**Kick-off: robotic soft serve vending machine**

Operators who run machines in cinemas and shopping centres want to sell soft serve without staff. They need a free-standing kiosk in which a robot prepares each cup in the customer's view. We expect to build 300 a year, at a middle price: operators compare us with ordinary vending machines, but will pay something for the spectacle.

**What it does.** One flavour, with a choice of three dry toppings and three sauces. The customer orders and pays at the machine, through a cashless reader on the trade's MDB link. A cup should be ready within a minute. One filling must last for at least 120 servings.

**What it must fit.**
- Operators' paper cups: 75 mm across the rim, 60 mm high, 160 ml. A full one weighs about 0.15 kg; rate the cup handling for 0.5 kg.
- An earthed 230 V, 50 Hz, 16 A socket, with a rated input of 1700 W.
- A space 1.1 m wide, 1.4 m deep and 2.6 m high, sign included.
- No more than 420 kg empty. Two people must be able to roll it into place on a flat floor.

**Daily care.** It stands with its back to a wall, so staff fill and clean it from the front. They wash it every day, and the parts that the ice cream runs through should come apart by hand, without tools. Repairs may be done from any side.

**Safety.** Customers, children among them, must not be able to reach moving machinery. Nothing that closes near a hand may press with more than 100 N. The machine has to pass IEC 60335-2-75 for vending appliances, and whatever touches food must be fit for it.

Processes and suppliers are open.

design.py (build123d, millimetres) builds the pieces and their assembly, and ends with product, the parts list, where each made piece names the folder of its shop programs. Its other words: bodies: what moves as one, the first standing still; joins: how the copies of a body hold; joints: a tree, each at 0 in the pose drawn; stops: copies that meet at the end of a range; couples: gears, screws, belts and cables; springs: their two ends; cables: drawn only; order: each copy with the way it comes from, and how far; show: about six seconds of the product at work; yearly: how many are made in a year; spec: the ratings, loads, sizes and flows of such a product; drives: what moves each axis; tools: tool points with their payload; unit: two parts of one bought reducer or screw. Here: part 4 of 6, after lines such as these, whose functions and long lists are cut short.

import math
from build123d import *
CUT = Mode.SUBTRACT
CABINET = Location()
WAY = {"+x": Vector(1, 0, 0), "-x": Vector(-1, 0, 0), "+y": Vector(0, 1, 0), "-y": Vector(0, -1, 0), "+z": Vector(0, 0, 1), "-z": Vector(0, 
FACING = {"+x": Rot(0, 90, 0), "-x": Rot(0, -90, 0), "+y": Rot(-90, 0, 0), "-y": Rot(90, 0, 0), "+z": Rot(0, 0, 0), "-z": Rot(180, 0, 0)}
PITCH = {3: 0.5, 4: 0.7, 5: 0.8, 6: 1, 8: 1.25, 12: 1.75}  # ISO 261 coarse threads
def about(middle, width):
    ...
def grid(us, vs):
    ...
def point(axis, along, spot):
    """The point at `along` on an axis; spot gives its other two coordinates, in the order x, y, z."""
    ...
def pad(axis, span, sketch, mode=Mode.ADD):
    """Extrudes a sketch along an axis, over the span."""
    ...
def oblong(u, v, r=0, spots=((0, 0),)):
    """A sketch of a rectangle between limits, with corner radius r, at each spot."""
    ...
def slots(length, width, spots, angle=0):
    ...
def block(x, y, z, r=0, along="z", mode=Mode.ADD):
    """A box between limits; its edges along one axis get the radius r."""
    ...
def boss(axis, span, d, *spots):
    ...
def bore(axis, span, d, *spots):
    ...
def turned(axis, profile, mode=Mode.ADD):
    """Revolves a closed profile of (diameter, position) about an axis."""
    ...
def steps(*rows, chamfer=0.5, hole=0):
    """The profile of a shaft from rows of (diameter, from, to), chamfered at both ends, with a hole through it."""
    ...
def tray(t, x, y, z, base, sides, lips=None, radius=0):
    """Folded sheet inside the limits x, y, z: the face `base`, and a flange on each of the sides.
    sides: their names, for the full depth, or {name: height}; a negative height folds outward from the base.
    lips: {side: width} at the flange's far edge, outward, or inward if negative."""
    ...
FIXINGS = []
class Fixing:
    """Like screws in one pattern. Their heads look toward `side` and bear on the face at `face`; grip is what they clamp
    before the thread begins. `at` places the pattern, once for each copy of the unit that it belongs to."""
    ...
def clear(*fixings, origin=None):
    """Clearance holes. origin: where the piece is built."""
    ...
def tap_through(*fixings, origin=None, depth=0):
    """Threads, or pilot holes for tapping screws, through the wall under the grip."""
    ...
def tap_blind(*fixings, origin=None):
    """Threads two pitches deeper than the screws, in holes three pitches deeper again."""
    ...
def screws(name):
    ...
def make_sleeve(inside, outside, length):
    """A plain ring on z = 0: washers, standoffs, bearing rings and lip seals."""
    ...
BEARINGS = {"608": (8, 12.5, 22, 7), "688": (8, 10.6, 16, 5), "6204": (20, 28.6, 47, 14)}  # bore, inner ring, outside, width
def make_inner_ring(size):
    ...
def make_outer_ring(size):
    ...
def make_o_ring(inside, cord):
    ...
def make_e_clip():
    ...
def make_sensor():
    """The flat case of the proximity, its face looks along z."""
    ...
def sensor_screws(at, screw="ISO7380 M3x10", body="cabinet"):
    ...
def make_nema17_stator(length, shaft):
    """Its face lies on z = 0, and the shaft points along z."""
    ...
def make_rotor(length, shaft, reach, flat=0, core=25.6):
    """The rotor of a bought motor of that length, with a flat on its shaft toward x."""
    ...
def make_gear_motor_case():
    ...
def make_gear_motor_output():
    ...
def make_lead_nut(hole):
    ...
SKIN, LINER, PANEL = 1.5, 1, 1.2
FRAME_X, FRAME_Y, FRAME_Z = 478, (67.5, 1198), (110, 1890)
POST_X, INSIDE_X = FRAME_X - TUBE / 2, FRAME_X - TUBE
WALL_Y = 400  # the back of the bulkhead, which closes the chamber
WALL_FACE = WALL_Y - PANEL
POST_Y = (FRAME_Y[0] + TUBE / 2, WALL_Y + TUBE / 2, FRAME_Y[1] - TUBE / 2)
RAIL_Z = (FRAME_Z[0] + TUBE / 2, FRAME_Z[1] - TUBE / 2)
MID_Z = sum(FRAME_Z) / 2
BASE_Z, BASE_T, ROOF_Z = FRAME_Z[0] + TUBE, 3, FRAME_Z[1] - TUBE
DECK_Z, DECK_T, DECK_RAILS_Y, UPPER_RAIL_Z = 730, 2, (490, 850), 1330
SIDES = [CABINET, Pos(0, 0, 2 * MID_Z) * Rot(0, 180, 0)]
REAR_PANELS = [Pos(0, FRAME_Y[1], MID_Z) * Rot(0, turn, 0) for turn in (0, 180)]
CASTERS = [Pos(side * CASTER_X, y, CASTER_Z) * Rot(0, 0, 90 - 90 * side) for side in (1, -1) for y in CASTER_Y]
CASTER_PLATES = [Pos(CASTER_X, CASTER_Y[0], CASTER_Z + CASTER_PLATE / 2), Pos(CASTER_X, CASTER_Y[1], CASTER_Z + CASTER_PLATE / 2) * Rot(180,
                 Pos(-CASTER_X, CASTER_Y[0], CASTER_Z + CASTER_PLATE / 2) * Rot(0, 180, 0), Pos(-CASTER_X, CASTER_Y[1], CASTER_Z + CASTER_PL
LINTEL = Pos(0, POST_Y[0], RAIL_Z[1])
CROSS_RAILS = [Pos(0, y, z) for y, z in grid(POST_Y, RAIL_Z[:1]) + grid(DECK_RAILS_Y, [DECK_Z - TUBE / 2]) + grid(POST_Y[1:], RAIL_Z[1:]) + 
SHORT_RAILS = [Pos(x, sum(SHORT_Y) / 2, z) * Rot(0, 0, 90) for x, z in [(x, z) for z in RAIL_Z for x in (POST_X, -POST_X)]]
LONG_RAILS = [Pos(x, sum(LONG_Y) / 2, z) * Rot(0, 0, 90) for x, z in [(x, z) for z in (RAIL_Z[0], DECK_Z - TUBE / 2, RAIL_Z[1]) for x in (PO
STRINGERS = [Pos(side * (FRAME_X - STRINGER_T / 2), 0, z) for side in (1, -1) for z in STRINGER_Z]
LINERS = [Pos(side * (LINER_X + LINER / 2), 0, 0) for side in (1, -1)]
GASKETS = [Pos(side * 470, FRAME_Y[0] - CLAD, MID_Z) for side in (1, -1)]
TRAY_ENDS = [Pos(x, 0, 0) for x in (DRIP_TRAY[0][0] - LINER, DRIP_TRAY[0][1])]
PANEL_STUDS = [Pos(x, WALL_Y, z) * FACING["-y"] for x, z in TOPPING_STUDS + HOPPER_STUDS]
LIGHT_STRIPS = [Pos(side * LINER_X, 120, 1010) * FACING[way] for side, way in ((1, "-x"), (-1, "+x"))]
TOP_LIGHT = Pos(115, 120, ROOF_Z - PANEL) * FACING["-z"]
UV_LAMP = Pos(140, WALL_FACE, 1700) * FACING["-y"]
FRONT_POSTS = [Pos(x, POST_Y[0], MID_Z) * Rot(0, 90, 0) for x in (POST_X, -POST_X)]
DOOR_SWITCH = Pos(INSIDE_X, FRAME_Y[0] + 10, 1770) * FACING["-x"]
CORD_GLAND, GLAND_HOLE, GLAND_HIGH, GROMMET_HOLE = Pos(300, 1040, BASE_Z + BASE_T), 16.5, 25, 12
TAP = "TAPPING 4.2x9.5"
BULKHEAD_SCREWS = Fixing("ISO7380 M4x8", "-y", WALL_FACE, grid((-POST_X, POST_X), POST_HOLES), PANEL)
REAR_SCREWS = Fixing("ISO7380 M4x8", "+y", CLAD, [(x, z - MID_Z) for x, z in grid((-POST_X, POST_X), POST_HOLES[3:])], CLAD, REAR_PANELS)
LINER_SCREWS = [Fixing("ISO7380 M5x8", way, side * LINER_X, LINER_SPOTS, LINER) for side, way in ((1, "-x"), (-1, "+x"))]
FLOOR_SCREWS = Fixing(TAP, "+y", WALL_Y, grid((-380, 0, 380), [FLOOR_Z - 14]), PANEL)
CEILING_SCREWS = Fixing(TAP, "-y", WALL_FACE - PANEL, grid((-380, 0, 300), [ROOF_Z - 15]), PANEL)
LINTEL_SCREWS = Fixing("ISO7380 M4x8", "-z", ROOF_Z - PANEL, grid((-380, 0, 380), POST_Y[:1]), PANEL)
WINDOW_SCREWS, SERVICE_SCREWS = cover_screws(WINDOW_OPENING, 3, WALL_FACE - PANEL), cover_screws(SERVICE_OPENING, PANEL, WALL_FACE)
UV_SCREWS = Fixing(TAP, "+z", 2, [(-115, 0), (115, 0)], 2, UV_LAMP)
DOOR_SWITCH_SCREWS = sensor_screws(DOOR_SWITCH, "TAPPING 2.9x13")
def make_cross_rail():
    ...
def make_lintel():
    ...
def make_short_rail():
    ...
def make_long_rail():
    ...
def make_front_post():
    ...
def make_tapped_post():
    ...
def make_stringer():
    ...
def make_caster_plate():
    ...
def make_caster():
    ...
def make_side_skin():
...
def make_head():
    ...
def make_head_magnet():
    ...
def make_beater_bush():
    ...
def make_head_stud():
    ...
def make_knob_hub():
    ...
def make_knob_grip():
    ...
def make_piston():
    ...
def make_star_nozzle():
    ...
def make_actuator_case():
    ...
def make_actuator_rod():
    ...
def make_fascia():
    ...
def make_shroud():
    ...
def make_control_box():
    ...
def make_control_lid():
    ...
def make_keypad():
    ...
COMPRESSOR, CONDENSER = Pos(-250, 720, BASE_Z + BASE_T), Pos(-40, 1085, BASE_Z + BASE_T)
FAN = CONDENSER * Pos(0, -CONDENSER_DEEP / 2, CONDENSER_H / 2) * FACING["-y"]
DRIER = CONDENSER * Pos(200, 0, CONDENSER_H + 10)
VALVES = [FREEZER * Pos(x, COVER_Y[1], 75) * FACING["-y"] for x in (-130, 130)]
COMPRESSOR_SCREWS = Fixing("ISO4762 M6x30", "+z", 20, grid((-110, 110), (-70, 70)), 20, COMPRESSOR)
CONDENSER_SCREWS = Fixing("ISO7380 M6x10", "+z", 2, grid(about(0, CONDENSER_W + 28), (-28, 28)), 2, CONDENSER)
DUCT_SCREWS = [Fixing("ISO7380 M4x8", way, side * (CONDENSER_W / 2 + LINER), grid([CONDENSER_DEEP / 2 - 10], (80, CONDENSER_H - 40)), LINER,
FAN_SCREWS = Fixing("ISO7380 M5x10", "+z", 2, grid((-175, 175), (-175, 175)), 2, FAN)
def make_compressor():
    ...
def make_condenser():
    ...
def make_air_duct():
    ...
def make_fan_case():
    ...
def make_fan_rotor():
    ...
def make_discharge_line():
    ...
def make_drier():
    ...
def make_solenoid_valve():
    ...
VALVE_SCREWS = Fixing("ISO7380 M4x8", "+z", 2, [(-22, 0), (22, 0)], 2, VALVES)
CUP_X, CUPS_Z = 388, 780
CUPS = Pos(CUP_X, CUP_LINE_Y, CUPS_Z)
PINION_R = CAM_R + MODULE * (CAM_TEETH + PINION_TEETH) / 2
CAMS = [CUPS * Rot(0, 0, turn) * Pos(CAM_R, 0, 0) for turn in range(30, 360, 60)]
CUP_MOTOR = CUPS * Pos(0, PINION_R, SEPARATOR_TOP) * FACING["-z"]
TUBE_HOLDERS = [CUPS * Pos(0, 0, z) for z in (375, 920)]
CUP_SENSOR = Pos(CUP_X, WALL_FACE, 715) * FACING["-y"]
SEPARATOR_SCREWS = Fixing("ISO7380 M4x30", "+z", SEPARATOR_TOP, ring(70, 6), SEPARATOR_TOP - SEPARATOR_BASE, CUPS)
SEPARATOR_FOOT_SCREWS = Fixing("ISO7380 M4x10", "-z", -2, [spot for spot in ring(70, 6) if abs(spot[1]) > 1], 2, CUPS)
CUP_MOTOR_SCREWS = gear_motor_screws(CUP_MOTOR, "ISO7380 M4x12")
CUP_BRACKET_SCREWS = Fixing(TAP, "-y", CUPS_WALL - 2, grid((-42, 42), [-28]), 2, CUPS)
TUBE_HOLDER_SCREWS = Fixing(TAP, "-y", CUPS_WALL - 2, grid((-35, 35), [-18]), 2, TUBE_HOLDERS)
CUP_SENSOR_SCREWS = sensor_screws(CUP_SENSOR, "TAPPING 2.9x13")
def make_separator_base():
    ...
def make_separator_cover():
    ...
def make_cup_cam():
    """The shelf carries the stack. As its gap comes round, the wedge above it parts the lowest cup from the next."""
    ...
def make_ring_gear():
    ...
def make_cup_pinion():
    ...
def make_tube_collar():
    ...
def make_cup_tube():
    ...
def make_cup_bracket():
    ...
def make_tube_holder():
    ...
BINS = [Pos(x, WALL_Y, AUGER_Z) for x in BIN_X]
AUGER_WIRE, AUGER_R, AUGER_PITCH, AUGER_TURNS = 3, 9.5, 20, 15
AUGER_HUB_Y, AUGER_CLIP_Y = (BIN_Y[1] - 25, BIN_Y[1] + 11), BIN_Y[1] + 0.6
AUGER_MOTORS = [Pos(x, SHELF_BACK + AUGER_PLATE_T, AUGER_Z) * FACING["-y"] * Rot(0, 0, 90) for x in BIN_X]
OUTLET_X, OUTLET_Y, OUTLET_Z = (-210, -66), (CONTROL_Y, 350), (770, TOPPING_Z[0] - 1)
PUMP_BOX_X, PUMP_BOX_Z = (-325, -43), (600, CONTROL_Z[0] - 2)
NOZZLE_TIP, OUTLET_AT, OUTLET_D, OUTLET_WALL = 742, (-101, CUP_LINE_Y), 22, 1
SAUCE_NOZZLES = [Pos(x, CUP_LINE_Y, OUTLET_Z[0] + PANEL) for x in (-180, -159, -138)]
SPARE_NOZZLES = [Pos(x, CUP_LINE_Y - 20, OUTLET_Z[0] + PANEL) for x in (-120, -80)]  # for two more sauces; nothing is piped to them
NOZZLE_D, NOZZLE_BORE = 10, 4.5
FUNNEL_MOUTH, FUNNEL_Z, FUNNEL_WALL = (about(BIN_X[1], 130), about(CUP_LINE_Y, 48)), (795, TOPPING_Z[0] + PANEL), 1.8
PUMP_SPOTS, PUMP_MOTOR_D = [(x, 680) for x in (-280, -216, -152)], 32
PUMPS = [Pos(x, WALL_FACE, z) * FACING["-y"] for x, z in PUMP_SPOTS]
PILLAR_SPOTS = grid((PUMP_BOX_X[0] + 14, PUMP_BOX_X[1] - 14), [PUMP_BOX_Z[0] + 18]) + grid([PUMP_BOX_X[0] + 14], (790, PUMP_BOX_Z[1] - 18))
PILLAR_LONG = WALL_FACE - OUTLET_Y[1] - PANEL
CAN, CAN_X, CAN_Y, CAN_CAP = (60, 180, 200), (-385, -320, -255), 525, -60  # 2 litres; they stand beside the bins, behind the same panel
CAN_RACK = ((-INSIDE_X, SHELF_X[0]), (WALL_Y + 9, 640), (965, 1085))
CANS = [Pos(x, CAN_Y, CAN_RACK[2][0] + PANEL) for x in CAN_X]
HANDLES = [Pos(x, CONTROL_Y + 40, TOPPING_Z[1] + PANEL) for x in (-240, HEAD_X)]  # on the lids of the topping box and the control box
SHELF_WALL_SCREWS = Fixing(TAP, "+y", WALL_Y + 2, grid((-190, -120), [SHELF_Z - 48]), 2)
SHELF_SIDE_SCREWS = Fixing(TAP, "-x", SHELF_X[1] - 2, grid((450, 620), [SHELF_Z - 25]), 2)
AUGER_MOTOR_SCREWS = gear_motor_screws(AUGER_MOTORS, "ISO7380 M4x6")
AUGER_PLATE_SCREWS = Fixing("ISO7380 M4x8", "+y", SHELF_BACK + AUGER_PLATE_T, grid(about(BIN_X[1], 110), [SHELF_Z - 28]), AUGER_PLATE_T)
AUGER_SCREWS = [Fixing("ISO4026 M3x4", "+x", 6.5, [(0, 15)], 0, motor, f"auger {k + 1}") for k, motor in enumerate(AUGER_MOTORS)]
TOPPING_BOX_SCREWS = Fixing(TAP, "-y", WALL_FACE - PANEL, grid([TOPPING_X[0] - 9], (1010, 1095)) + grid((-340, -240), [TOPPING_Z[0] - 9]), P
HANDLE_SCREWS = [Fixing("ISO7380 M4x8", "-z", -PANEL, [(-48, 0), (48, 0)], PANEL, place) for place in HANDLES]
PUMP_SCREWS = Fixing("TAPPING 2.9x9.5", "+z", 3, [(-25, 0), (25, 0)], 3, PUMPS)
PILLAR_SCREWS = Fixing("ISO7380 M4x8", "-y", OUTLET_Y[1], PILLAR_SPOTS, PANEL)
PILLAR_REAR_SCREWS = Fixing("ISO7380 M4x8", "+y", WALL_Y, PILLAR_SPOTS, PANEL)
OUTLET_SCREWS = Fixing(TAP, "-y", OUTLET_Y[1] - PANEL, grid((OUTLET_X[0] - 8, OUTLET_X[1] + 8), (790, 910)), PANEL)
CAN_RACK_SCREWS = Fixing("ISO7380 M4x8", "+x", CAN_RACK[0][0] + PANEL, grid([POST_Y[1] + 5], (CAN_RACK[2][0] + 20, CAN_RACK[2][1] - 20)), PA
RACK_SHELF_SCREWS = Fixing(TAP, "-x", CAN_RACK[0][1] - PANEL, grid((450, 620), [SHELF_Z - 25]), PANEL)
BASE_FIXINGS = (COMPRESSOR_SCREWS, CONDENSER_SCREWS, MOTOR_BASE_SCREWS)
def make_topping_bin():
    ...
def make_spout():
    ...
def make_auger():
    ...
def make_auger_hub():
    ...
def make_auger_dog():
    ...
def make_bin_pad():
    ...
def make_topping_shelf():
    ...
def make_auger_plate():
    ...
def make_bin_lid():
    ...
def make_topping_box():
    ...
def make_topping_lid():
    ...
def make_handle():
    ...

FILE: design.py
def funnel_body(inset):
    """The funnel's outside, or with an inset its room."""
    (x0, x1), (y0, y1) = FUNNEL_MOUTH
    gap, tip = 0.3 + inset, OUTLET_D - 3.4 - 2 * inset
    with BuildPart() as body:
        loft([Plane.XY.offset(FUNNEL_Z[0]) * oblong(about(OUTLET_AT[0], tip), about(OUTLET_AT[1], tip), tip / 2 - 0.5),
              Plane.XY.offset(FUNNEL_Z[1] + FUNNEL_WALL) * oblong((x0 + gap, x1 - gap), (y0 + gap, y1 - gap), 12 - gap)], ruled=True)
    return body.part


def make_funnel():
    with BuildPart() as funnel:
        (x0, x1), (y0, y1) = FUNNEL_MOUTH
        add(funnel_body(0))
        block((x0 - 4, x1 + 4), (y0 - 4, y1 + 4), (FUNNEL_Z[1], FUNNEL_Z[1] + FUNNEL_WALL), 16)
        add(funnel_body(FUNNEL_WALL), mode=CUT)
    return funnel.part


def make_outlet_block():
    with BuildPart() as box:
        floor = (OUTLET_Z[0], OUTLET_Z[0] + PANEL)
        tray(PANEL, OUTLET_X, OUTLET_Y, OUTLET_Z, "-y", "-x +x -z", {"-x": 16, "+x": 16})
        block((OUTLET_X[1] - 2 * PANEL, OUTLET_X[1] + 20), (OUTLET_Y[1] - 2 * PANEL, OUTLET_Y[1]), (PUMP_BOX_Z[1], OUTLET_Z[1]), mode=CUT)  # clears the control box
        bore("z", floor, OUTLET_D + 0.2, OUTLET_AT)
        bore("z", floor, NOZZLE_D + 0.2, *[tuple(p.position)[:2] for p in SAUCE_NOZZLES + SPARE_NOZZLES])
        clear(OUTLET_SCREWS)
    return box.part


def make_topping_outlet():
    with BuildPart() as outlet:
        z = (NOZZLE_TIP, FUNNEL_Z[0] - 1)
        boss("z", z, OUTLET_D, OUTLET_AT)
        bore("z", z, OUTLET_D - 2 * OUTLET_WALL, OUTLET_AT)
    return outlet.part


def make_nozzle():
    with BuildPart() as nozzle:
        turned("z", steps((NOZZLE_D, NOZZLE_TIP - OUTLET_Z[0] - PANEL, 0), (14, 0, 3), (7, 3, 15), hole=NOZZLE_BORE))
    return nozzle.part


def make_pump_box():
    with BuildPart() as box:
        tray(PANEL, PUMP_BOX_X, (OUTLET_Y[1], WALL_FACE - 0.3), PUMP_BOX_Z, "-y", "-x +x -z +z")
        block((-195, -72), (OUTLET_Y[1], OUTLET_Y[1] + PANEL), (805, 845), 8, "y", CUT)  # the hoses' way
        clear(PILLAR_SCREWS)
        tap_through(OUTLET_SCREWS)
    return box.part


def make_pillar():
    with BuildPart() as pillar:
        turned("z", steps((10, 0, PILLAR_LONG)))
        tap_blind(PILLAR_SCREWS, PILLAR_REAR_SCREWS, origin=PILLARS[0])
    return pillar.part


PILLARS = [Pos(x, WALL_FACE, z) * FACING["-y"] for x, z in PILLAR_SPOTS]


def make_pump():
    with BuildPart() as pump:
        pad("z", (0, 3), slots(60, 20, [(0, 0)]))
        boss("z", (0, 26), 40)
        boss("z", (-52, 0), PUMP_MOTOR_D)
        boss("y", (10, 32), 6, (-10, 15), (10, 15))
        clear(PUMP_SCREWS)
    return pump.part


def make_can():
    with BuildPart() as can:
        block(about(0, CAN[0]), about(0, CAN[1]), (0, CAN[2]), 15)
        boss("z", (CAN[2], CAN[2] + 20), 42, (0, CAN_CAP))
    return can.part


def make_can_rack():
    with BuildPart() as rack:  # hangs between the post and the bins' shelf
        tray(PANEL, *CAN_RACK, "-z", "-x +x -y +y")
        clear(CAN_RACK_SCREWS, RACK_SHELF_SCREWS)
    return rack.part


# ---------------------------------------------------------------- electrics

BOX_X, BOX_Y, BOX_Z = (-436, -158), 200, (1460, 1800)
BOX_FLOOR = WALL_FACE - PANEL
LOOM_Z = 1608
LOOM_SLOT = (220, 26, [(sum(BOX_X) / 2, LOOM_Z)])
BOARD_T, STANDOFF = 1.6, (3, 4.2, 8)
MOTION_SIZE, FREEZER_BOARD_SIZE = (210, 130), (120, 90)
MOTION_BOARD = Pos(sum(BOX_X) / 2, WALL_FACE - STANDOFF[2], 1725) * FACING["-y"]
COMPUTER, X_DRIVER = Pos(-340, BOX_FLOOR, 1515) * FACING["-y"], Pos(-224, BOX_FLOOR, 1526) * FACING["-y"]
TRAY_T, TRAY_Y, TRAY_Z = 2, (872, 1166), (DECK_Z - 25, UPPER_RAIL_Z + 5)
TRAY_FACE = INSIDE_X - TRAY_T
ON_TRAY = lambda y, z: Pos(TRAY_FACE, y, z) * Rot(0, 0, -90) * FACING["-y"]
BREAKER, CONTACTORS, TRANSDUCER = ON_TRAY(1108, 820), [ON_TRAY(y, 820) for y in (1045, 972)], ON_TRAY(915, 820)
MAINS_COVER, MAINS_COVER_LIP = ((TRAY_FACE - 126, TRAY_FACE), (892, 1138), (715, 905)), 18
BREAKER_WINDOW = (30, 40)  # in the cover, over the breaker's lever and test button
# Each cable leaves the cover by a notch too narrow for a finger: its unit, and its terminal along that.
NOTCHES = {-1: [(BREAKER, 0), (CONTACTORS[0], -11), (CONTACTORS[0], 11), (CONTACTORS[1], 11), (TRANSDUCER, 8)], 1: [(BREAKER, -12), (BREAKER, 12), (CONTACTORS[0], 0), (CONTACTORS[1], 0), (TRANSDUCER, 0)]}
REAR_SWITCHES = [ON_TRAY(TRAY_Y[1] - 12, z) * Rot(0, 0, 90) for z in about(MID_Z, 140)]  # one for each rear panel
PANEL_MAGNETS = [Pos(TRAY_FACE - 10, FRAME_Y[1], place.position.Z) * FACING["-y"] for place in reversed(REAR_SWITCHES)]
SIDE_COVER_Y, SIDE_COVER_Z, BOX_KNOB = (215, 385), (1475, 1785), Pos(-200, BOX_Y - PANEL, 1500) * FACING["-y"]
SUPPLY_24, SUPPLY_12, FREEZER_BOARD = ON_TRAY(1012, 1225), ON_TRAY(1085, 1030), ON_TRAY(950, 1030) * Pos(0, 0, STANDOFF[2] - TRAY_T)
# Cases of the bought units: width, height, depth, and the axis, u or v, along which the ears lie.
CASES = {"computer": (120, 100, 30, "u"), "driver": (76, 100, 34, "v"), "breaker": (36, 82, 72, "v"), "contactor": (45, 77, 86, "v"), "24 V": (215, 115, 30, "u"), "12 V": (97, 99, 30, "v"),
         "terminals": (90, 70, 34, "u"), "transducer": (30, 70, 50, "v")}


def ears(kind):
    w, h, _, along = CASES[kind]
    return [(side * (w / 2 + 6), 0) if along == "u" else (0, side * (h / 2 + 6)) for side in (-1, 1)]


def board_holes(size):
    """At the corners, and two more in the middle of a long board."""
    return grid(about(0, size[0] - 10), about(0, size[1] - 10)) + grid([0], about(0, size[1] - 64)) * (size[0] > 150)


BOX_SCREWS = Fixing(TAP, "-y", BOX_FLOOR, grid((BOX_X[0] + 25, BOX_X[1] - 25), (1640, 1788)), PANEL)
BOX_DOOR_SCREWS = Fixing(TAP, "-y", BOX_Y - PANEL, grid((BOX_X[0] + 11, BOX_X[1] - 11), (BOX_Z[0] + 40, BOX_Z[1] - 40)), PANEL)
BOX_UNIT_SCREWS = [Fixing(TAP, "+z", 2, ears(kind), 2, at) for kind, at in (("computer", COMPUTER), ("driver", X_DRIVER))]
TRAY_UNIT_SCREWS = [Fixing("ISO7380 M4x8", "+z", 2, ears(kind), 2, at) for kind, at in (("breaker", BREAKER), ("contactor", CONTACTORS), ("transducer", TRANSDUCER), ("24 V", SUPPLY_24), ("12 V", SUPPLY_12))]
MAINS_COVER_SCREWS = Fixing("ISO7380 M4x6", "-x", TRAY_FACE - LINER, grid((MAINS_COVER[1][0] - 10, MAINS_COVER[1][1] + 10), about(sum(MAINS_COVER[2]) / 2, 110)), LINER)
REAR_SWITCH_SCREWS = sensor_screws(REAR_SWITCHES)
SIDE_COVER_SCREWS = Fixing(TAP, "+x", BOX_X[1] + LINER, grid((SIDE_COVER_Y[0] + 8, SIDE_COVER_Y[1] - 8), (SIDE_COVER_Z[0] + 10, SIDE_COVER_Z[1] - 10)), LINER)
BOX_KNOB_SCREW = Fixing("ISO7380 M4x8", "-z", -PANEL, [(0, 0)], PANEL, BOX_KNOB)
MOTION_BOARD_SCREWS = Fixing("ISO7380 M3x6", "+z", BOARD_T, board_holes(MOTION_SIZE), BOARD_T, MOTION_BOARD)
FREEZER_BOARD_SCREWS = Fixing("ISO7380 M3x6", "+z", BOARD_T, board_holes(FREEZER_BOARD_SIZE), BOARD_T, FREEZER_BOARD)
STANDOFFS = [place * Pos(0, 0, -BOARD_T - STANDOFF[2]) for place in MOTION_BOARD_SCREWS.places + FREEZER_BOARD_SCREWS.places]
DOOR_TERMINALS = Pos(STRIP_X, PLATE_Y, 1625) * FACING["+y"]
DOOR_TERMINAL_SCREWS = Fixing("ISO7380 M4x5", "+z", 2, ears("terminals"), 2, DOOR_TERMINALS, "door")
EARTH_LUG, MAINS_PLUG = ON_TRAY(1050, 745), Pos(CORD_GLAND.position.X, 1260, 18.5) * FACING["+y"]
EARTH_SCREW = Fixing("ISO7380 M4x6", "+z", 0.8, [(0, 0)], 0.8, EARTH_LUG)
CONDUIT_AT, CONDUIT_D, FITTING = (-370, 1770), 20, (32, 25, 30)  # the fitting's thread, bore and height
CONDUIT_FITTING = Pos(point("y", BOX_Y - PANEL, CONDUIT_AT)) * FACING["-y"]
GLANDS = [(CORD_GLAND, BASE_T), (LONG_COIL[1], PANEL), (LONG_COIL[0], LINER), (SHORT_COIL[0], LINER), (SHORT_COIL[1], LINER)]
WALL_WAYS = {"carriage motor": (PULLEY_X, 595), "rail sensor": (-340, X_HOME.position.Z), "cup sensor": (CUP_X + 36, CUP_SENSOR.position.Z), "cup motor": (CUP_X, 915), "UV lamp": (290, UV_LAMP.position.Z),
             "door switch": (400, 1812), "right light": (425, 1812), "top light": (330, 1812), "left light": (-420, 1812), "drain": (425, 290), **{k: (x - 10, 745) for k, (x, _) in enumerate(PUMP_SPOTS)}}
# The boards' sockets: along the lower and the upper edge, from left to right, with their wires.
MOTION_SOCKETS = ({"24 V": 2, "rail sensor": 3, "pump 1": 2, "pump 2": 2, "pump 3": 2, "auger 1": 2, "auger 2": 2, "auger 3": 2, "cup motor": 2, "cup sensor": 3, "carrier": 12},
                  {"computer": 3, "left light": 2, "top light": 2, "right light": 2, "UV lamp": 2, "door switch": 2, "link": 4, "door": 14, "driver": 6})
FREEZER_SOCKETS = ({"24 V": 2, "compressor": 2, "beater": 2, "beater current": 2, "head switch": 2, "keypad": 4, "draw": 2},
                   {"rear switches": 2, "link": 4, "probe": 3, "cylinder probe": 2, "agitator": 2, "hopper valve": 2, "cylinder valve": 2})
# Leads that would do harm in each other's sockets have unlike plugs, by JST series and ways. All others are XH, with a way for each wire
# VH: 3.96 pitch, 10 A; XH and XA: 2.5 pitch, 3 A; PH: 2 pitch, 2 A.
PLUGS = {"24 V": ("VH", 2), "beater": ("XA", 2), "agitator": ("XA", 3), "draw": ("XA", 4),
         "cylinder probe": ("PH", 2), "beater current": ("PH", 2), "rear switches": ("PH", 3), "head switch": ("PH", 4), "keypad": ("PH", 5),
         "door switch": ("PH", 2), "UV lamp": ("XA", 2), "computer": ("XA", 3)}


def sockets(size, rows):
    """The middle of each socket, evenly spaced along its edge."""
    spots = {}
    for side, row in zip((-1, 1), rows):
        u, gap = 11 - size[0] / 2, (size[0] - 22 - 2.5 * sum(row.values())) / len(row)
        for name, pins in row.items():
            spots[name] = (round(u + (2.5 * pins + gap) / 2), side * (size[1] / 2 - 7))
            u += 2.5 * pins + gap
    return spots


MOTION_SPOTS, FREEZER_SPOTS = sockets(MOTION_SIZE, MOTION_SOCKETS), sockets(FREEZER_BOARD_SIZE, FREEZER_SOCKETS)


def standoff_holes(fixing, origin):
    fixing.drill(STANDOFF[1], BOARD_T, BOARD_T + STANDOFF[2], origin)


def make_electrical_box():
    with BuildPart() as box:
        tray(PANEL, BOX_X, (BOX_Y, WALL_FACE), BOX_Z, "+y", "-x +x -z +z", {"-x": -20, "+x": -20})
        pad("y", (BOX_FLOOR, WALL_FACE), slots(*LOOM_SLOT), CUT)
        pad("x", (BOX_X[0], BOX_X[0] + PANEL), slots(80, 6, grid([300], range(1500, 1780, 30))), CUT)
        block((BOX_X[1] - PANEL, BOX_X[1]), (SIDE_COVER_Y[0] + 18, SIDE_COVER_Y[1] - 18), (SIDE_COVER_Z[0] + 18, SIDE_COVER_Z[1] - 18), 8, "x", CUT)
        standoff_holes(MOTION_BOARD_SCREWS, CABINET)
        clear(BOX_SCREWS)
        tap_through(BOX_DOOR_SCREWS, SIDE_COVER_SCREWS, *BOX_UNIT_SCREWS, origin=CABINET)
    return box.part


def make_side_cover():
    with BuildPart() as cover:
        x = (BOX_X[1], BOX_X[1] + LINER)
        block(x, SIDE_COVER_Y, SIDE_COVER_Z, 4, "x")
        pad("x", x, slots(70, 6, [(SIDE_COVER_Y[0] + 28, sum(SIDE_COVER_Z) / 2)], 90), CUT)
        clear(SIDE_COVER_SCREWS)
    return cover.part


def make_box_knob():
    with BuildPart() as knob:
        turned("z", [(0, 0), (14, 0), (14, 10), (28, 14), (28, 20), (22, 23), (0, 23)])
        tap_through(BOX_KNOB_SCREW, depth=10)
    return knob.part


def make_box_door():
    with BuildPart() as door:
        y = (BOX_Y - PANEL, BOX_Y)
        block(BOX_X, y, BOX_Z, 4, "y")
        bore("y", y, FITTING[0] + 0.5, CONDUIT_AT)
        clear(BOX_DOOR_SCREWS, BOX_KNOB_SCREW, origin=CABINET)
    return door.part


def make_mains_tray():
    with BuildPart() as plate:
        block((TRAY_FACE, INSIDE_X), TRAY_Y, TRAY_Z, 5, "x")
        standoff_holes(FREEZER_BOARD_SCREWS, CABINET)
        tap_through(*TRAY_UNIT_SCREWS, EARTH_SCREW, MAINS_COVER_SCREWS, REAR_SWITCH_SCREWS, origin=CABINET)
    return plate.part


def make_mains_cover():
    with BuildPart() as cover:  # over every terminal of breaker, contactors and transducer
        x, y, z = MAINS_COVER
        tray(LINER, x, y, z, "-x", "-y +y -z +z", {"-y": MAINS_COVER_LIP, "+y": MAINS_COVER_LIP})
        for end, cables in NOTCHES.items():
            pad("z", about(z[end > 0], 2 * LINER), slots(224, 10, [(TRAY_FACE, unit.position.Y - u) for unit, u in cables]), CUT)
        block((x[0], x[0] + LINER), about(BREAKER.position.Y, BREAKER_WINDOW[0]), about(BREAKER.position.Z, BREAKER_WINDOW[1]), 6, "x", CUT)
        clear(MAINS_COVER_SCREWS)
    return cover.part


def make_panel_magnet():
    with BuildPart() as magnet:  # stands before its switch when the rear panel is on
        block(about(0, 12), about(0, 30), (0, MAGNET_HIGH), 2)
    return magnet.part


def make_case(kind):
    """A bought electrical unit with two mounting ears and a row of terminals at each end."""
    w, h, deep, along = CASES[kind]
    with BuildPart() as case:
        block(about(0, w), about(0, h), (0, deep * 0.7))
        block(about(0, w), about(0, h - 24), (0, deep))
        block(*((about(0, w + 24), about(0, 16)) if along == "u" else (about(0, 16), about(0, h + 24))), (0, 2), 3)
        bore("z", (0, 2), 4.8, *ears(kind))
    return case.part


def make_mains_plug():
    with BuildPart() as plug:
        turned("z", [(0, 0), (13, 0), (17, 22), (37, 36), (37, 58), (0, 58)])
        boss("z", (58, 77), 4.8, (-9.5, 0), (9.5, 0))
    return plug.part


def make_earth_lug():
    with BuildPart() as lug:
        boss("z", (0, 0.8), 9)
        block((-16, 0), about(0, 5), (0, 0.8))
        block((-16, -8), about(0, 5), (0, 4.5), 1, "x")
        bore("z", (0, 0.8), 4.3)
    return lug.part


def make_board(size):
    with BuildPart() as board:
        block(about(0, size[0]), about(0, size[1]), (0, BOARD_T), 3)
        bore("z", (0, BOARD_T), 3.2, *board_holes(size))
    return board.part


def make_motion_board():
    return make_board(MOTION_SIZE)


def make_freezer_board():
    return make_board(FREEZER_BOARD_SIZE)


# ---------------------------------------------------------------- assembly

ALONG_Y = Rot(-90, 0, 0)


def copies(places, piece):
    return [place * piece for place in places]


if __name__ == "__main__":
    assembly = Compound(children=[
        *copies(FRONT_POSTS, make_front_post()),  # Front post
        *copies([Pos(x, y, MID_Z) * Rot(0, 0, turn) for y, turn in ((POST_Y[1], 0), (POST_Y[2], 180)) for x in (POST_X, -POST_X)], make_tapped_post()),  # Tapped post
        *copies(CROSS_RAILS, make_cross_rail()),  # Cross rail
        LINTEL * make_lintel(),  # Lintel-1
        *copies(SHORT_RAILS, make_short_rail()),  # Short rail
        *copies(LONG_RAILS, make_long_rail()),  # Long rail
        *copies(STRINGERS, make_stringer()),  # Stringer
        *copies(CASTER_PLATES, make_caster_plate()),  # Caster plate
        *copies(CASTERS, make_caster()),  # Caster
        *copies(SIDES, make_side_skin()),  # Side skin
        make_roof(),  # Roof-1
        make_base_plate(),  # Base plate-1
        make_deck(),  # Deck-1
        make_mains_tray(),  # Mains tray-1
        make_mains_cover(),  # Mains cover-1
        *copies(REAR_PANELS, make_rear_panel()),  # Rear panel
        *copies(PANEL_MAGNETS, make_panel_magnet()),  # Panel magnet
        *copies(GASKETS, make_door_gasket()),  # Door gasket
        *copies([Pos(0, FRAME_Y[0], z) for z in RAIL_Z], make_cross_gasket()),  # Cross gasket
        make_bulkhead(),  # Bulkhead-1
        *copies(LINERS, make_liner()),  # Liner
        make_chamber_floor(),  # Chamber floor-1
        make_ceiling(),  # Ceiling-1
        make_drip_tray(),  # Drip tray-1
        *copies(TRAY_ENDS, make_tray_end()),  # Tray end
        make_topping_panel(),  # Topping panel-1
        make_bin_pad(),  # Bin pad-1
        make_topping_window(),  # Topping window-1
        make_hopper_panel(),  # Hopper panel-1
        *copies(PANEL_STUDS, make_panel_stud()),  # Panel stud
        *copies([stud * Pos(0, 0, 2 * PANEL) for stud in PANEL_STUDS], make_knurled_nut()),  # Knurled nut
        make_service_panel(),  # Service panel-1
        *copies(LIGHT_STRIPS, make_light_strip(1560, (-770, -180, 180, 770))),  # Long light strip
        *copies([TOP_LIGHT, SIGN_LIGHT], make_light_strip(500)),  # Short light strip
        UV_LAMP * make_uv_lamp(),  # UV lamp-1
        *copies([place for place, _ in GLANDS], make_gland()),  # Gland
        *copies([place * Pos(0, 0, -wall - 5) for place, wall in GLANDS], make_nut(16, 20)),  # Gland nut
        CONDUIT_FITTING * make_conduit_fitting(),  # Conduit fitting-1
        CONDUIT_FITTING * Pos(0, 0, -PANEL - 6) * make_nut(FITTING[0], 41, 6),  # Conduit nut-1
        *copies([*CARRIER_GROMMETS, *[Pos(x, WALL_Y, z) * FACING["-y"] for x, z in WALL_WAYS.values()]], make_grommet()),  # Grommet
        MAINS_PLUG * make_mains_plug(),  # Mains plug-1
        EARTH_LUG * make_earth_lug(),  # Earth lug-1
        DOOR_TERMINALS * make_case("terminals"),  # Door terminals-1
        *copies(HINGES, make_hinge_pin()),  # Hinge pin
        KEEPER * make_keeper(),  # Keeper-1
        make_door_skin(),  # Door skin-1
        make_right_rim(),  # Right rim-1
        make_left_rim(),  # Left rim-1
        Pos(-STILE_X, STILE_Y, DOOR_MID) * make_hinge_stile(),  # Hinge stile-1
        LOCK_STILE * make_lock_stile(),  # Lock stile-1
        Pos(0, 0, DOOR_MID) * make_door_back(),  # Door back-1
        make_door_sill(),  # Door sill-1
        make_dog_pad(),  # Dog pad-1
        make_door_dog(),  # Door dog-1
        make_door_plate(),  # Door plate-1
        *copies(HINGES, make_hinge_socket()),  # Hinge socket
        *copies([Pos(WINDOW_X, 0, DOOR_MID) * half for half in HALVES], make_window_trim()),  # Window trim
        make_glass(),  # Glass-1
        *copies(CLIPS, make_glass_clip()),  # Glass clip

        SCREEN * make_monitor(),  # Monitor-1
        SCREEN * make_touch_panel(),  # Touch panel-1
        SCREEN * make_screen_seal(),  # Screen seal-1
        SCREEN * make_screen_case(),  # Screen case-1
        READER * make_reader_base(),  # Reader base-1
        READER * make_reader_bezel(),  # Reader bezel-1
        LOCK * make_lock_body(),  # Lock body-1
        LOCK * make_lock_barrel(),  # Lock barrel-1
        LOCK * make_lock_nut(),  # Lock nut-1
        LOCK * make_lock_hook(),  # Lock hook-1
        *copies(HATCH_GUIDES, make_hatch_guide()),  # Hatch guide
        make_shutter(),  # Shutter-1
        make_safety_edge(),  # Safety edge-1
        Pos(*EDGE_LEAD, SHUTTER_Z[1] - SKIN) * make_small_grommet(),  # Small grommet-1
        make_hatch_bracket(),  # Hatch bracket-1
        make_delivery_cell(),  # Delivery cell-1
        DOOR_MAGNET * make_door_magnet(),  # Door magnet-1
        HATCH_MOTOR * make_hatch_stator(),  # Hatch stator-1
        HATCH_MOTOR * make_rotor(HATCH_MOTOR_LONG, 8, HATCH_SCREW_LONG),  # Hatch screw-1
        HATCH_NUT * make_lead_nut(3),  # Hatch nut-1
        *copies(SPOON_GUIDES, make_spoon_guide()),  # Spoon guide
        make_spoon_flap(),  # Spoon flap-1
        make_spoon_bin(),  # Spoon bin-1
        SIGN * Pos(*SIGN_CABLE, -4) * make_sleeve(6, 7.9, 8),  # Cable bush-1
        SIGN * make_sign_face(),  # Sign face-1
        *copies(SIGN_RINGS, make_sign_ring()),  # Sign ring
        SIGN * Pos(0, SIGN_FACE + 2 * SIGN_RING, 0) * make_sign_back(),  # Sign back-1
        *copies([X_HOME, HATCH_SENSORS[1]], make_sensor()),  # Proximity sensor
        HATCH_SENSORS[0] * make_sensor(),  # Shutter switch-1
        *copies([CUP_SENSOR, HAND_SENSOR, LIFT_HOME, SWING_HOME], make_sensor()),  # Light sensor
        *copies([DOOR_SWITCH, HEAD_SWITCH, *REAR_SWITCHES], make_sensor()),  # Safety switch
        RAIL * make_beam(),  # Beam-1
        RAIL * make_guide_rail(),  # Guide rail-1
        CARRIER * make_guide_block(),  # Guide block-1
        *copies([*BUFFERS, LOW_STOP, *DOOR_STOPS], make_buffer()),  # Buffer
        ENDS[0] * make_end_block(),  # End block-1
        ENDS[1] * make_idler_block(),  # Idler block-1
        *copies(ENDS, make_rail_bracket()),  # Rail bracket
        ENDS[0] * make_coupling_housing(),  # Coupling housing-1
        ENDS[0] * make_drive_shaft(),  # Drive shaft-1
        ENDS[1] * make_idler_shaft(),  # Idler shaft-1
        ENDS[0] * make_rail_pulley(),  # Rail pulley-1
        ENDS[1] * make_idler_pulley(),  # Idler pulley-1
        ENDS[1] * make_idler_sleeve(),  # Idler sleeve-1
        *copies([X_CLIP, *[place * Pos(0, AUGER_CLIP_Y, 0) * ALONG_Y for place in BINS]], make_e_clip()),  # E-clip
        *copies([*X_BEARINGS, SPINDLE * Pos(0, 0, FOOT_Z[1] - BEARINGS["608"][3])], make_outer_ring("608")),  # Outer ring 608
        *copies([*X_BEARINGS, SPINDLE * Pos(0, 0, FOOT_Z[1] - BEARINGS["608"][3])], make_inner_ring("608")),  # Inner ring 608
        RAIL * make_rail_belt(),  # Rail belt-1
        ENDS[0] * make_coupling(),  # Coupling-1
        X_MOTOR * make_nema23_stator(),  # Carriage stator-1
        X_MOTOR * make_nema23_rotor(),  # Carriage rotor-1
        CARRIER * make_saddle(),  # Saddle-1
        CARRIER * make_back_plate(),  # Back plate-1
        CARRIER * make_belt_block(),  # Belt block-1
        CARRIER * make_belt_clamp(),  # Belt clamp-1
        CARRIER * make_home_flag(),  # Home flag-1
        CARRIER * make_upright(),  # Upright-1
        *copies(DOWELS, make_dowel()),  # Dowel
        CARRIER * make_foot_plate(),  # Foot plate-1
        FOOT_COVERS[0] * make_motor_cover(),  # Motor cover-1
        FOOT_COVERS[1] * make_junction_cover(),  # Junction cover-1
        *[CARRIER * Pos(side * (FOOT_COVER_X[0] + LINER / 2), 0, 0) * make_cover_wall() for side in (1, -1)],  # Cover wall
        CARRIER * make_mini_rail(),  # Lift rail-1
        CARRIER * make_mini_block(),  # Lift block-1
        CARRIER * make_top_block(),  # Top block-1
        SPINDLE * Pos(0, 0, TOP_BLOCK_Z[0]) * make_outer_ring("688"),  # Outer ring 688-1
        SPINDLE * Pos(0, 0, TOP_BLOCK_Z[0]) * make_inner_ring("688"),  # Inner ring 688-1
        SPINDLE * make_lift_screw(),  # Lift screw-1
        LIFT_NUT * make_lead_nut(3.4),  # Lift nut-1
        SPINDLE * make_screw_collar(),  # Screw collar-1
        SPINDLE * make_lift_pulley(8),  # Screw pulley-1
        CARRIER * Pos(*LIFT_MOTOR_AT, 0) * make_lift_pulley(5),  # Motor pulley-1
        SPINDLE * make_lift_belt(),  # Lift belt-1
        LIFT_MOTOR * make_nema17_stator(LIFT_MOTOR_LONG, 5),  # Lift stator-1
        LIFT_MOTOR * make_rotor(LIFT_MOTOR_LONG, 5, 24, 15),  # Lift rotor-1
        CARRIER * make_slider(),  # Slider-1
        CARRIER * make_lift_plate(),  # Lift plate-1
        CARRIER * make_lift_housing(),  # Lift housing-1
        SWING * make_swing_case(),  # Swing motor-1
        SWING * make_swing_output(),  # Swing output-1
        SWING * make_arm_hub(),  # Arm hub-1
        SWING * make_cup_arm(),  # Cup arm-1
        SWING * Pos(0, -ARM_LONG, ARM_TOP - CUP_SEAT) * make_cup(),  # Cup-1
        make_coiled_cable(*LONG_COIL, 8, 14, 13),  # Long coiled cable-1
        make_coiled_cable(*SHORT_COIL, 5, 9, 27.5),  # Short coiled cable-1
        FREEZER * make_face_plate(),  # Face plate-1
        FREEZER * make_cylinder(),  # Cylinder-1
        FREEZER * Pos(0, 24, 0) * ALONG_Y * make_cylinder_helix(),  # Cylinder helix-1
        FREEZER * make_jacket(),  # Jacket-1
        FREEZER * make_rear_cover(),  # Rear cover-1
        CYLINDER_PROBE * make_cylinder_probe(),  # Cylinder probe-1
        FREEZER * make_feed_pipe(),  # Feed pipe-1
        FREEZER * Pos(0, FEED_Y, 0) * make_air_tube(),  # Air tube-1
        FREEZER * make_freezer_front(),  # Freezer front-1
        FREEZER * make_right_freezer_side(),  # Right freezer side-1
        FREEZER * make_left_freezer_side(),  # Left freezer side-1
        FREEZER * make_bearing_plate(),  # Bearing plate-1
        FREEZER * make_bearing_housing(),  # Bearing housing-1
        *copies([FREEZER * Pos(0, y, 0) * ALONG_Y for y in BEATER_BEARINGS_Y], make_outer_ring("6204")),  # Outer ring 6204
        *copies([FREEZER * Pos(0, y, 0) * ALONG_Y for y in BEATER_BEARINGS_Y], make_inner_ring("6204")),  # Inner ring 6204
        FREEZER * make_bearing_spacer(),  # Bearing spacer-1
        FREEZER * make_shaft_seal(),  # Shaft seal-1
        FREEZER * make_beater_spindle(),  # Beater spindle-1
        FREEZER * Pos(0, PULLEY_Y, SHAFT_D / 2) * make_key(),  # Key-1
        FREEZER * make_big_pulley(),  # Big pulley-1
        FREEZER * Pos(0, HUB_Y[1], 0) * ALONG_Y * make_sleeve(8.4, 30, 3),  # End washer-1
        FREEZER * make_ribbed_belt(),  # Ribbed belt-1
        BEATER_MOTOR * make_small_pulley(),  # Small pulley-1
        BEATER_MOTOR * make_beater_stator(),  # Beater stator-1
        BEATER_MOTOR * make_beater_rotor(),  # Beater rotor-1
        BEATER_MOTOR * make_motor_plate(),  # Motor plate-1
        BEATER_MOTOR * make_motor_base(),  # Motor base-1
        FREEZER * make_beater_shaft(),  # Beater shaft-1
        *copies(SPIDERS, make_spider()),  # Spider
        PUSHER * make_pusher(),  # Pusher-1
        FREEZER * Pos(0, HELIX_Y, 0) * ALONG_Y * Rot(0, 0, -90) * make_beater_helix(),  # Beater helix-1
        *copies(SPIDERS, make_blade()),  # Scraper blade
        FREEZER * make_hopper(),  # Hopper-1
        *copies(HOPPER_ENDS, make_hopper_end()),  # Hopper end
        FREEZER * make_hopper_deck(),  # Hopper deck-1
        FREEZER * make_hopper_coil(),  # Hopper coil-1
        FREEZER * make_insulation(),  # Insulation-1
        FREEZER * make_hopper_lid(),  # Hopper lid-1
        FREEZER * Pos(*FILLER, LID_Z[1]) * make_filler_cap(),  # Filler cap-1
        PROBE * make_level_probe(),  # Level probe-1
        PROBE * Pos(0, 0, -7) * make_nut(10, 16),  # Probe nut-1
        AGITATOR * make_agitator_shaft(),  # Agitator shaft-1
        AGITATOR * make_paddle(),  # Paddle-1
        *copies([*AUGER_MOTORS, CUP_MOTOR, AGITATOR], make_gear_motor_case()),  # Gear motor
        *copies([*AUGER_MOTORS, CUP_MOTOR, AGITATOR], make_gear_motor_output()),  # Gear motor output
        FREEZER * make_head(),  # Head-1
        FREEZER * make_beater_bush(),  # Beater bush-1
        FREEZER * Pos(0, -1.2, 0) * ALONG_Y * make_o_ring(104, 3),  # Head O-ring-1
        *copies([FREEZER * Pos(x, FACE_T, z) * ALONG_Y for x, z in STUDS], make_head_stud()),  # Head stud
        *copies([FREEZER * Pos(x, -HEAD_T, z) * FACING["-y"] for x, z in STUDS], make_knob_hub()),  # Knob hub
        *copies([FREEZER * Pos(x, -HEAD_T, z) * FACING["-y"] for x, z in STUDS], make_knob_grip()),  # Knob grip
        VALVE * make_piston(),  # Piston-1
        *copies([VALVE * Pos(0, 0, z) for z in PISTON_RINGS], make_o_ring(20.5, 3)),  # Piston O-ring
        VALVE * make_star_nozzle(),  # Star nozzle-1
        FREEZER * Pos(HEAD_MAGNET) * make_head_magnet(),  # Head magnet-1
        FREEZER * make_actuator_case(),  # Draw actuator-1
        VALVE * make_actuator_rod(),  # Actuator rod-1
        make_fascia(),  # Fascia-1
        FREEZER * make_shroud(),  # Shroud-1
        make_control_box(),  # Control box-1
        make_control_lid(),  # Control lid-1
        KEYPAD * make_keypad(),  # Keypad-1
        COMPRESSOR * make_compressor(),  # Compressor-1
        CONDENSER * make_condenser(),  # Condenser-1
        CONDENSER * make_air_duct(),  # Air duct-1
        FAN * make_fan_case(),  # Fan case-1
        FAN * make_fan_rotor(),  # Fan rotor-1
        make_discharge_line(),  # Discharge line-1
        DRIER * make_drier(),  # Drier-1
        *copies(VALVES, make_solenoid_valve()),  # Solenoid valve
        CUPS * make_separator_base(),  # Separator base-1
        CUPS * make_separator_cover(),  # Separator cover-1
        *copies(CAMS, make_cup_cam()),  # Cup cam
        CUPS * make_ring_gear(),  # Ring gear-1
        CUPS * Pos(0, PINION_R, 0) * make_cup_pinion(),  # Cup pinion-1
        CUPS * make_tube_collar(),  # Tube collar-1
        CUPS * make_cup_tube(),  # Cup tube-1
        CUPS * make_cup_bracket(),  # Cup bracket-1
        *copies(TUBE_HOLDERS, make_tube_holder()),  # Tube holder
        *copies(BINS, make_topping_bin()),  # Topping bin
        *copies(BINS, make_spout()),  # Spout
        *copies([place * Pos(0, AUGER_HUB_Y[0] + 15 - AUGER_PITCH * AUGER_TURNS, 0) * ALONG_Y for place in BINS], make_auger()),  # Auger
        *copies(BINS, make_auger_hub()),  # Auger hub
        *copies(BINS, make_auger_dog()),  # Auger dog
        make_topping_shelf(),  # Topping shelf-1
        make_auger_plate(),  # Auger plate-1
        make_bin_lid(),  # Bin lid-1
        make_topping_box(),  # Topping box-1
        make_topping_lid(),  # Topping lid-1
        *copies(HANDLES, make_handle()),  # Handle
        make_funnel(),  # Funnel-1
        make_outlet_block(),  # Outlet block-1
        make_topping_outlet(),  # Topping outlet-1
        *copies(SAUCE_NOZZLES + SPARE_NOZZLES, make_nozzle()),  # Nozzle
        make_pump_box(),  # Pump box-1
        *copies(PILLARS, make_pillar()),  # Pillar
        *copies(PUMPS, make_pump()),  # Pump
        *copies(CANS, make_can()),  # Can
        make_can_rack(),  # Can rack-1
        make_electrical_box(),  # Electrical box-1
        make_box_door(),  # Box door-1
        BOX_KNOB * make_box_knob(),  # Box knob-1
        make_side_cover(),  # Side cover-1
        MOTION_BOARD * make_motion_board(),  # Motion board-1
        FREEZER_BOARD * make_freezer_board(),  # Freezer board-1
        *copies(STANDOFFS, make_sleeve(*STANDOFF)),  # Standoff
        *copies(FREEZER_SCREWS.nuts(BODY_T), make_clinch_nut(5)),  # Clinch nut
        *copies([place for fixing in BASE_FIXINGS for place in fixing.nuts(BASE_T)], make_clinch_nut(6)),  # Base nut
        *copies([place for fixing in (MOTOR_SCREWS, *TENSION_SCREWS) for place in fixing.nuts()], make_nut(8, 13, 6.8)),  # Weld nut
        COMPUTER * make_case("computer"),  # Computer-1
        X_DRIVER * make_case("driver"),  # Stepper driver-1
        BREAKER * make_case("breaker"),  # Breaker-1
        *copies(CONTACTORS, make_case("contactor")),  # Contactor
        TRANSDUCER * make_case("transducer"),  # Current transducer-1
        SUPPLY_24 * make_case("24 V"),  # Motion supply-1
        SUPPLY_12 * make_case("12 V"),  # Screen supply-1
        *screws("ISO4026 M3x4"),  # Set screw M3x4
        *screws("ISO4026 M4x5"),  # Set screw M4x5
        *screws("ISO4026 M4x10"),  # Set screw M4x10
        *screws("ISO4026 M6x8"),  # Set screw M6x8
        *screws("ISO4762 M3x10"),  # Cap screw M3x10
        *screws("ISO4762 M3x25"),  # Cap screw M3x25
        *screws("ISO4762 M4x12"),  # Cap screw M4x12
        *screws("ISO4762 M4x16"),  # Cap screw M4x16
        *screws("ISO4762 M4x20"),  # Cap screw M4x20
        *screws("ISO4762 M4x35"),  # Cap screw M4x35
        *screws("ISO4762 M4x60"),  # Cap screw M4x60
        *screws("ISO4762 M4x70"),  # Cap screw M4x70
        *screws("ISO4762 M5x20"),  # Cap screw M5x20
        *screws("ISO4762 M6x25"),  # Cap screw M6x25
        *screws("ISO4762 M6x30"),  # Cap screw M6x30
        *screws("ISO4762 M6x35"),  # Cap screw M6x35
        *screws("ISO4762 M8x20"),  # Cap screw M8x20
        *screws("ISO7380 M3x5"),  # Button screw M3x5
        *screws("ISO7380 M3x6"),  # Button screw M3x6
        *screws("ISO7380 M3x8"),  # Button screw M3x8
        *screws("ISO7380 M3x10"),  # Button screw M3x10
        *screws("ISO7380 M3x12"),  # Button screw M3x12
        *screws("ISO7380 M3x14"),  # Button screw M3x14
        *screws("ISO7380 M3x16"),  # Button screw M3x16
        *screws("ISO7380 M4x5"),  # Button screw M4x5
        *screws("ISO7380 M4x6"),  # Button screw M4x6
        *screws("ISO7380 M4x8"),  # Button screw M4x8
        *screws("ISO7380 M4x10"),  # Button screw M4x10
        *screws("ISO7380 M4x12"),  # Button screw M4x12
        *screws("ISO7380 M4x30"),  # Button screw M4x30
        *screws("ISO7380 M4x35"),  # Button screw M4x35
        *screws("ISO7380 M5x8"),  # Button screw M5x8
        *screws("ISO7380 M5x10"),  # Button screw M5x10
        *screws("ISO7380 M5x20"),  # Button screw M5x20
        *screws("ISO7380 M6x10"),  # Button screw M6x10
        *screws("ISO7380 M6x12"),  # Button screw M6x12
        *screws("ISO7380 M8x16"),  # Button screw M8x16
        *screws("ISO7380 M8x20"),  # Button screw M8x20
        *screws("KNURLED M3x10"),  # Knurled screw M3x10
        *screws("KNURLED M4x25"),  # Knurled screw M4x25
        *screws("TAPPING 2.9x9.5"),  # Tapping screw 2.9x9.5
        *screws("TAPPING 2.9x13"),  # Tapping screw 2.9x13
        *screws("TAPPING 4.2x9.5"),  # Tapping screw 4.2x9.5
        *screws("TAPPING 4.2x16"),  # Tapping screw 4.2x16
        *screws("TAPPING 4.2x19"),  # Tapping screw 4.2x19
    ])


# ---------------------------------------------------------------- the product


def each(name, *numbers):
    """Copies of a piece: the first so many, or those with the numbers given after a 0."""
    return [f"{name}-{k}" for k in (numbers[1:] if numbers[0] == 0 else range(1, numbers[0] + 1))]


def one(*names):
    return [f"{name}-1" for name in names]


def made(material, finish, *names, **more):
    return {name: {"folder": name.lower().replace(" ", "_"), "material": material, "finish": finish, **more} for name in names}


def bought(what, finish, material, grams, **more):
    return {"bought": what, "finish": finish, "material": material, "grams": grams, **more}


def thread(male, d, pitch, start, end):
    return {"male": male, "d": d, "pitch": pitch, "from": start, "to": end}


def joined(how, firsts, seconds):
    """Joins copy by copy; a single one on either side is joined to all on the other."""
    count = max(len(firsts), len(seconds))
    return [[firsts[k % len(firsts)], seconds[k % len(seconds)], how] for k in range(count)]


def put(names, side="+z", travel=300, **more):
    return {"put": [names] if isinstance(names, str) else names, "from": WAY[side], "travel": travel, **more}


def led(names, *path, **more):
    return {"put": [names] if isinstance(names, str) else names, "path": path, **more}


def laid(name, how):
    return {"put": [name], "in_place": how}


def fasten(*fixings, then=()):
    """A step for each pattern and each way in which its screws go in. then: the rest of the way out of a corner, mirrored on the left."""
    steps_by_way = {}
    for k, f in enumerate(fixings):
        for name, place in zip(f.copies, f.places):
            way, side = tuple(round(c) for c in Plane(place).z_dir), -1 if then and place.position.X < 0 else 1
            how = {"path": [Vector(way) * (f.length + 2), *[(side * x, y, z) for x, y, z in then]]} if then else {"from": way, "travel": f.length + 2}
            steps_by_way.setdefault((k, way, side), {"put": [], **how})["put"].append(name)
    return list(steps_by_way.values())


def group(name, *inner):
    return {"group": name, "steps": list(inner)}


def hinge(name, on, place, axis, moves=None, **more):
    return {"name": name, "type": "hinge", "on": on, "moves": moves or name, "at": place.position, "axis": WAY[axis], **more}


def slide(name, on, place, axis, limits, moves=None, **more):
    return {"name": name, "type": "slide", "on": on, "moves": moves or name, "at": place.position, "axis": WAY[axis], "range": limits, **more}


def drive(joint, by, rated, peak, speed, brake=False):
    return {"joint": joint, "by": by, "rated": rated, "peak": peak, "speed": speed, "brake": brake}


YELLOW, STEEL, ALUMINIUM, BLACK, BLACK_METAL, WHITE = "#f5c814 paint", "stainless steel", "aluminium", "black plastic", "black paint", "white plastic"
S235, DC01, SS304, AL6061, POM = "mild steel S235", "steel DC01", "stainless steel 304", "aluminium 6061-T6", "acetal (POM)"
STAINLESS = {"material": SS304, "finish": STEEL}  # A2, for the kinds of screw and nut that are used in the hopper or on the cup's arm
HATCH_UNIT = f"NEMA 17 lead screw stepper motor 24 V 1.2 A, Tr8 x 8, {HATCH_SCREW_LONG} long, with nut and spring-applied brake 24 V 4 W, 0.3 N m"
LIFT_UNIT = "lead screw set Tr8 x 4 with polymer flange nut"
GEAR_MOTOR = "DC gear motor 24 V 12 W, 37 mm, 50:1, 60 rpm, with flange"
UNITS = {"monitor": "32-inch open-frame touch monitor 12 V 45 W", "reader": "MDB card reader 24 V 4 W", "lock": "quarter-turn cam lock, 19 mm barrel",
         "carriage": "NEMA 23 stepper motor 24 V 2.8 A, 1.9 N m", "lift": "NEMA 17 stepper motor 24 V 1.5 A, 0.5 N m", "swing": "NEMA 17 stepper motor 24 V 1.2 A with 5:1 planetary gearbox",
         "beater": "IEC 80 induction motor 230 V 750 W, 1400 rpm, with thermal cut-out", "draw": "screw actuator 24 V 20 W, 300 N, with limit switches", "fan": "axial fan motor 230 V 70 W with 300 mm impeller and guard",
         "knob": "knob nut M8, stainless hub", "idler": "idler pulley HTD 5M, 20 teeth, with two ball bearings, bore 10"}

PIECES = {
    **made(S235, YELLOW, "Front post", "Tapped post", "Cross rail", "Lintel", "Short rail", "Long rail", "Stringer", "Base plate", "Keeper", "Hinge stile", "Lock stile", "Door plate", "Dog pad"),
    **made(S235, BLACK_METAL, "Caster plate", "Door dog", "Motor plate", "Motor base"),
    **made(DC01, YELLOW, "Side skin", "Roof", "Deck", "Mains tray", "Rear panel", "Door skin", "Right rim", "Left rim", "Door back", "Door sill", "Shutter"),
    **made(DC01, BLACK_METAL, "Screen case"),
    **made("galvanised steel DX51D", "zinc steel", "Hatch bracket", "Mains cover", "Air duct", "Home flag", "Right freezer side", "Left freezer side", "Bearing plate"),
    **made(SS304, STEEL, "Bulkhead", "Liner", "Chamber floor", "Ceiling", "Drip tray", "Hopper panel", "Service panel", "Lock hook", "Spoon flap", "Spoon bin", "Rail bracket", "Drive shaft", "Idler shaft",
           "Belt clamp", "Motor cover", "Junction cover", "Cover wall", "Lift housing", "Cup arm", "Cylinder", "Cylinder helix", "Jacket", "Rear cover", "Feed pipe", "Freezer front",
           "Beater spindle", "Bearing spacer", "Beater shaft", "Spider", "Pusher", "Tray end", "Topping panel", "Delivery cell", "Control lid", "Auger dog", "Side cover",
           "Beater helix", "Hopper", "Hopper end", "Hopper deck", "Hopper lid", "Agitator shaft", "Paddle", "Fascia", "Control box", "Cup bracket", "Tube holder", "Auger", "Auger hub", "Topping shelf",
           "Auger plate", "Bin lid", "Topping box", "Topping lid", "Outlet block", "Topping outlet", "Nozzle", "Pump box", "Can rack", "Electrical box", "Box door"),
    **made(SS304, STEEL, "Face plate", threads=[thread(False, 8, 1.25, (x, 0, z), (x, FACE_T, z)) for x, z in STUDS]),
    **made("aluminium 6063-T6", BLACK_METAL, "Window trim"),
    **made("aluminium 6063-T6", ALUMINIUM, "Beam"),
    **made(AL6061, ALUMINIUM, "Coupling housing", "Saddle", "Back plate", "Belt block", "Foot plate", "Slider", "Arm hub", "Bearing housing", "Pillar"),
    **made(AL6061, BLACK_METAL, "End block", "Idler block", "Upright", "Top block"),
    **made("aluminium 5052-H32", ALUMINIUM, "Lift plate"),
    **made("aluminium 5052-H32", BLACK_METAL, "Sign back"),
    **made("copper", "copper", "Hopper coil", "Discharge line"),
    **made("brass C360", "brass", "Cup pinion"),
    **made(POM, WHITE, "Hatch guide", "Spoon guide", "Air tube", "Filler cap", "Scraper blade", "Star nozzle", "Beater bush", "Ring gear", "Tube collar"),
    **made(POM, WHITE, "Piston", threads=PISTON_SCREW.threads(6)),
    **made(POM, BLACK, "Glass clip", "Separator base", "Separator cover"),
    **made("acrylic", "clear", "Topping window", "Cup tube"),
    **made("acrylic", "clear", "Head", threads=NOZZLE_SCREWS.threads(8, FREEZER)),
    **made("acrylic", "#ebd200 plastic", "Sign face"),
    **made("ABS", BLACK, "Sign ring"),
    **made("PP", WHITE, "Topping bin", "Spout", "Funnel"),

    **made("PA12", WHITE, "Cup cam"),
    **made("PA12", "grey plastic", "Shroud"),
    **made("rubber EPDM", "black rubber", "Buffer"),
    **made("foam", "black rubber", "Door gasket", "Cross gasket"),
    **made("foam", "black rubber", "Bin pad"),
    **made("FR4", "green plastic", "Motion board", "Freezer board"),
    **{f.name: {"bought": f.screw} for f in FIXINGS},
    **{f.name: {"bought": f.screw, **STAINLESS} for f in (AGITATOR_SCREW, AGITATOR_MOTOR_SCREWS, ARM_SCREWS)},
    **{f.name: bought(f"flat knurled thumb screw M{f.d:g} x {f.length:g}, stainless", STEEL, "stainless steel", grams, threads=[thread(True, f.d, PITCH[f.d], (0, 0, 0), (0, 0, -f.length))])
       for f, grams in ((NOZZLE_SCREWS, 2.8), (PISTON_SCREW, 8))},
    **{f"{kind} ring {size}": {"bought": f"BEARING {size}"} for kind in ("Inner", "Outer") for size in BEARINGS},
    "E-clip": {"bought": "DIN6799 7"}, "Probe nut": {"bought": "ISO4035 M10", **STAINLESS}, "Standoff": {"bought": "STANDOFF M3x8"}, "Clinch nut": {"bought": "CLINCH M5"},
    "Base nut": {"bought": "CLINCH M6"}, "Weld nut": {"bought": "ISO4032 M8"}, "Head stud": {"bought": "ROD M8x45"}, "Gland": {"bought": "GLAND M16"},
    "Panel stud": {"bought": "STUD M4x12"}, "Knurled nut": {"bought": "DIN466 M4"}, "Dowel": {"bought": "ISO2338 4x12"},
    "Head O-ring": {"bought": "ORING 104x3", "material": "silicone"}, "Piston O-ring": {"bought": "ORING 20.5x3", "material": "silicone"},
    "Gland nut": bought("gland lock nut M16 x 1.5", BLACK, "PA6", 3, threads=[thread(False, 16, 1.5, (0, 0, 0), (0, 0, 5))]),
    "Conduit fitting": bought("hinged fitting M32 x 1.5 for 20 mm slit conduit", BLACK, "PA6", 15, threads=[thread(True, FITTING[0], 1.5, (0, 0, 0), (0, 0, -10))]),
    "Conduit nut": bought("gland lock nut M32 x 1.5", BLACK, "PA6", 5, threads=[thread(False, FITTING[0], 1.5, (0, 0, 0), (0, 0, 6))]),
    "Small grommet": bought("rubber grommet for a 6 mm hole", "black rubber", "rubber", 0.3),
    "Grommet": bought("rubber grommet for a 12 mm hole", "black rubber", "rubber", 1),
    "Mains plug": bought("mains plug 230 V 16 A with earth", BLACK, "PVC", 60),
    "Earth lug": bought("earth ring terminal M4 with toothed lock washer", "brass", "brass", 1),
    "Hinge pin": bought("weld-on lift-off hinge 16 x 100, pin half", YELLOW, "steel", 90),
    "Hinge socket": bought("weld-on lift-off hinge 16 x 100, socket half", YELLOW, "steel", 70),
    "Caster": bought("twin-wheel swivel caster 72 mm, 150 kg, M12 stem, with brake", BLACK, "PA6", 520, threads=[thread(True, 12, 1.75, (0, 0, 0), (0, 0, 15))]),
    "Long light strip": bought("sealed RGB LED bar 24 V 11 W, in self-adhesive saddles", WHITE, "PC", 240),
    "Short light strip": bought("sealed LED bar 24 V 4 W, self-adhesive", WHITE, "PC", 80),
    "UV lamp": bought("shielded UV-C lamp 24 V 6 W", ALUMINIUM, "aluminium", 220),
    "Glass": bought("toughened glass 6 mm, cut to shape", "clear", "glass", 11700),
    "Monitor": bought(UNITS["monitor"], BLACK_METAL, "steel", 7500, threads=SCREEN_SCREWS.threads(12)),
    "Touch panel": bought(UNITS["monitor"], "#f4f0f4 plastic", "glass", 2500),
    "Screen seal": bought("rubber U-channel for 6 mm glass, cut to length", "black rubber", "rubber EPDM", 110),
    "Reader base": bought(UNITS["reader"], BLACK, "ABS", 300, threads=READER_SCREWS.threads(9)),
    "Reader bezel": bought(UNITS["reader"], "#e6dc14 plastic", "ABS", 90),
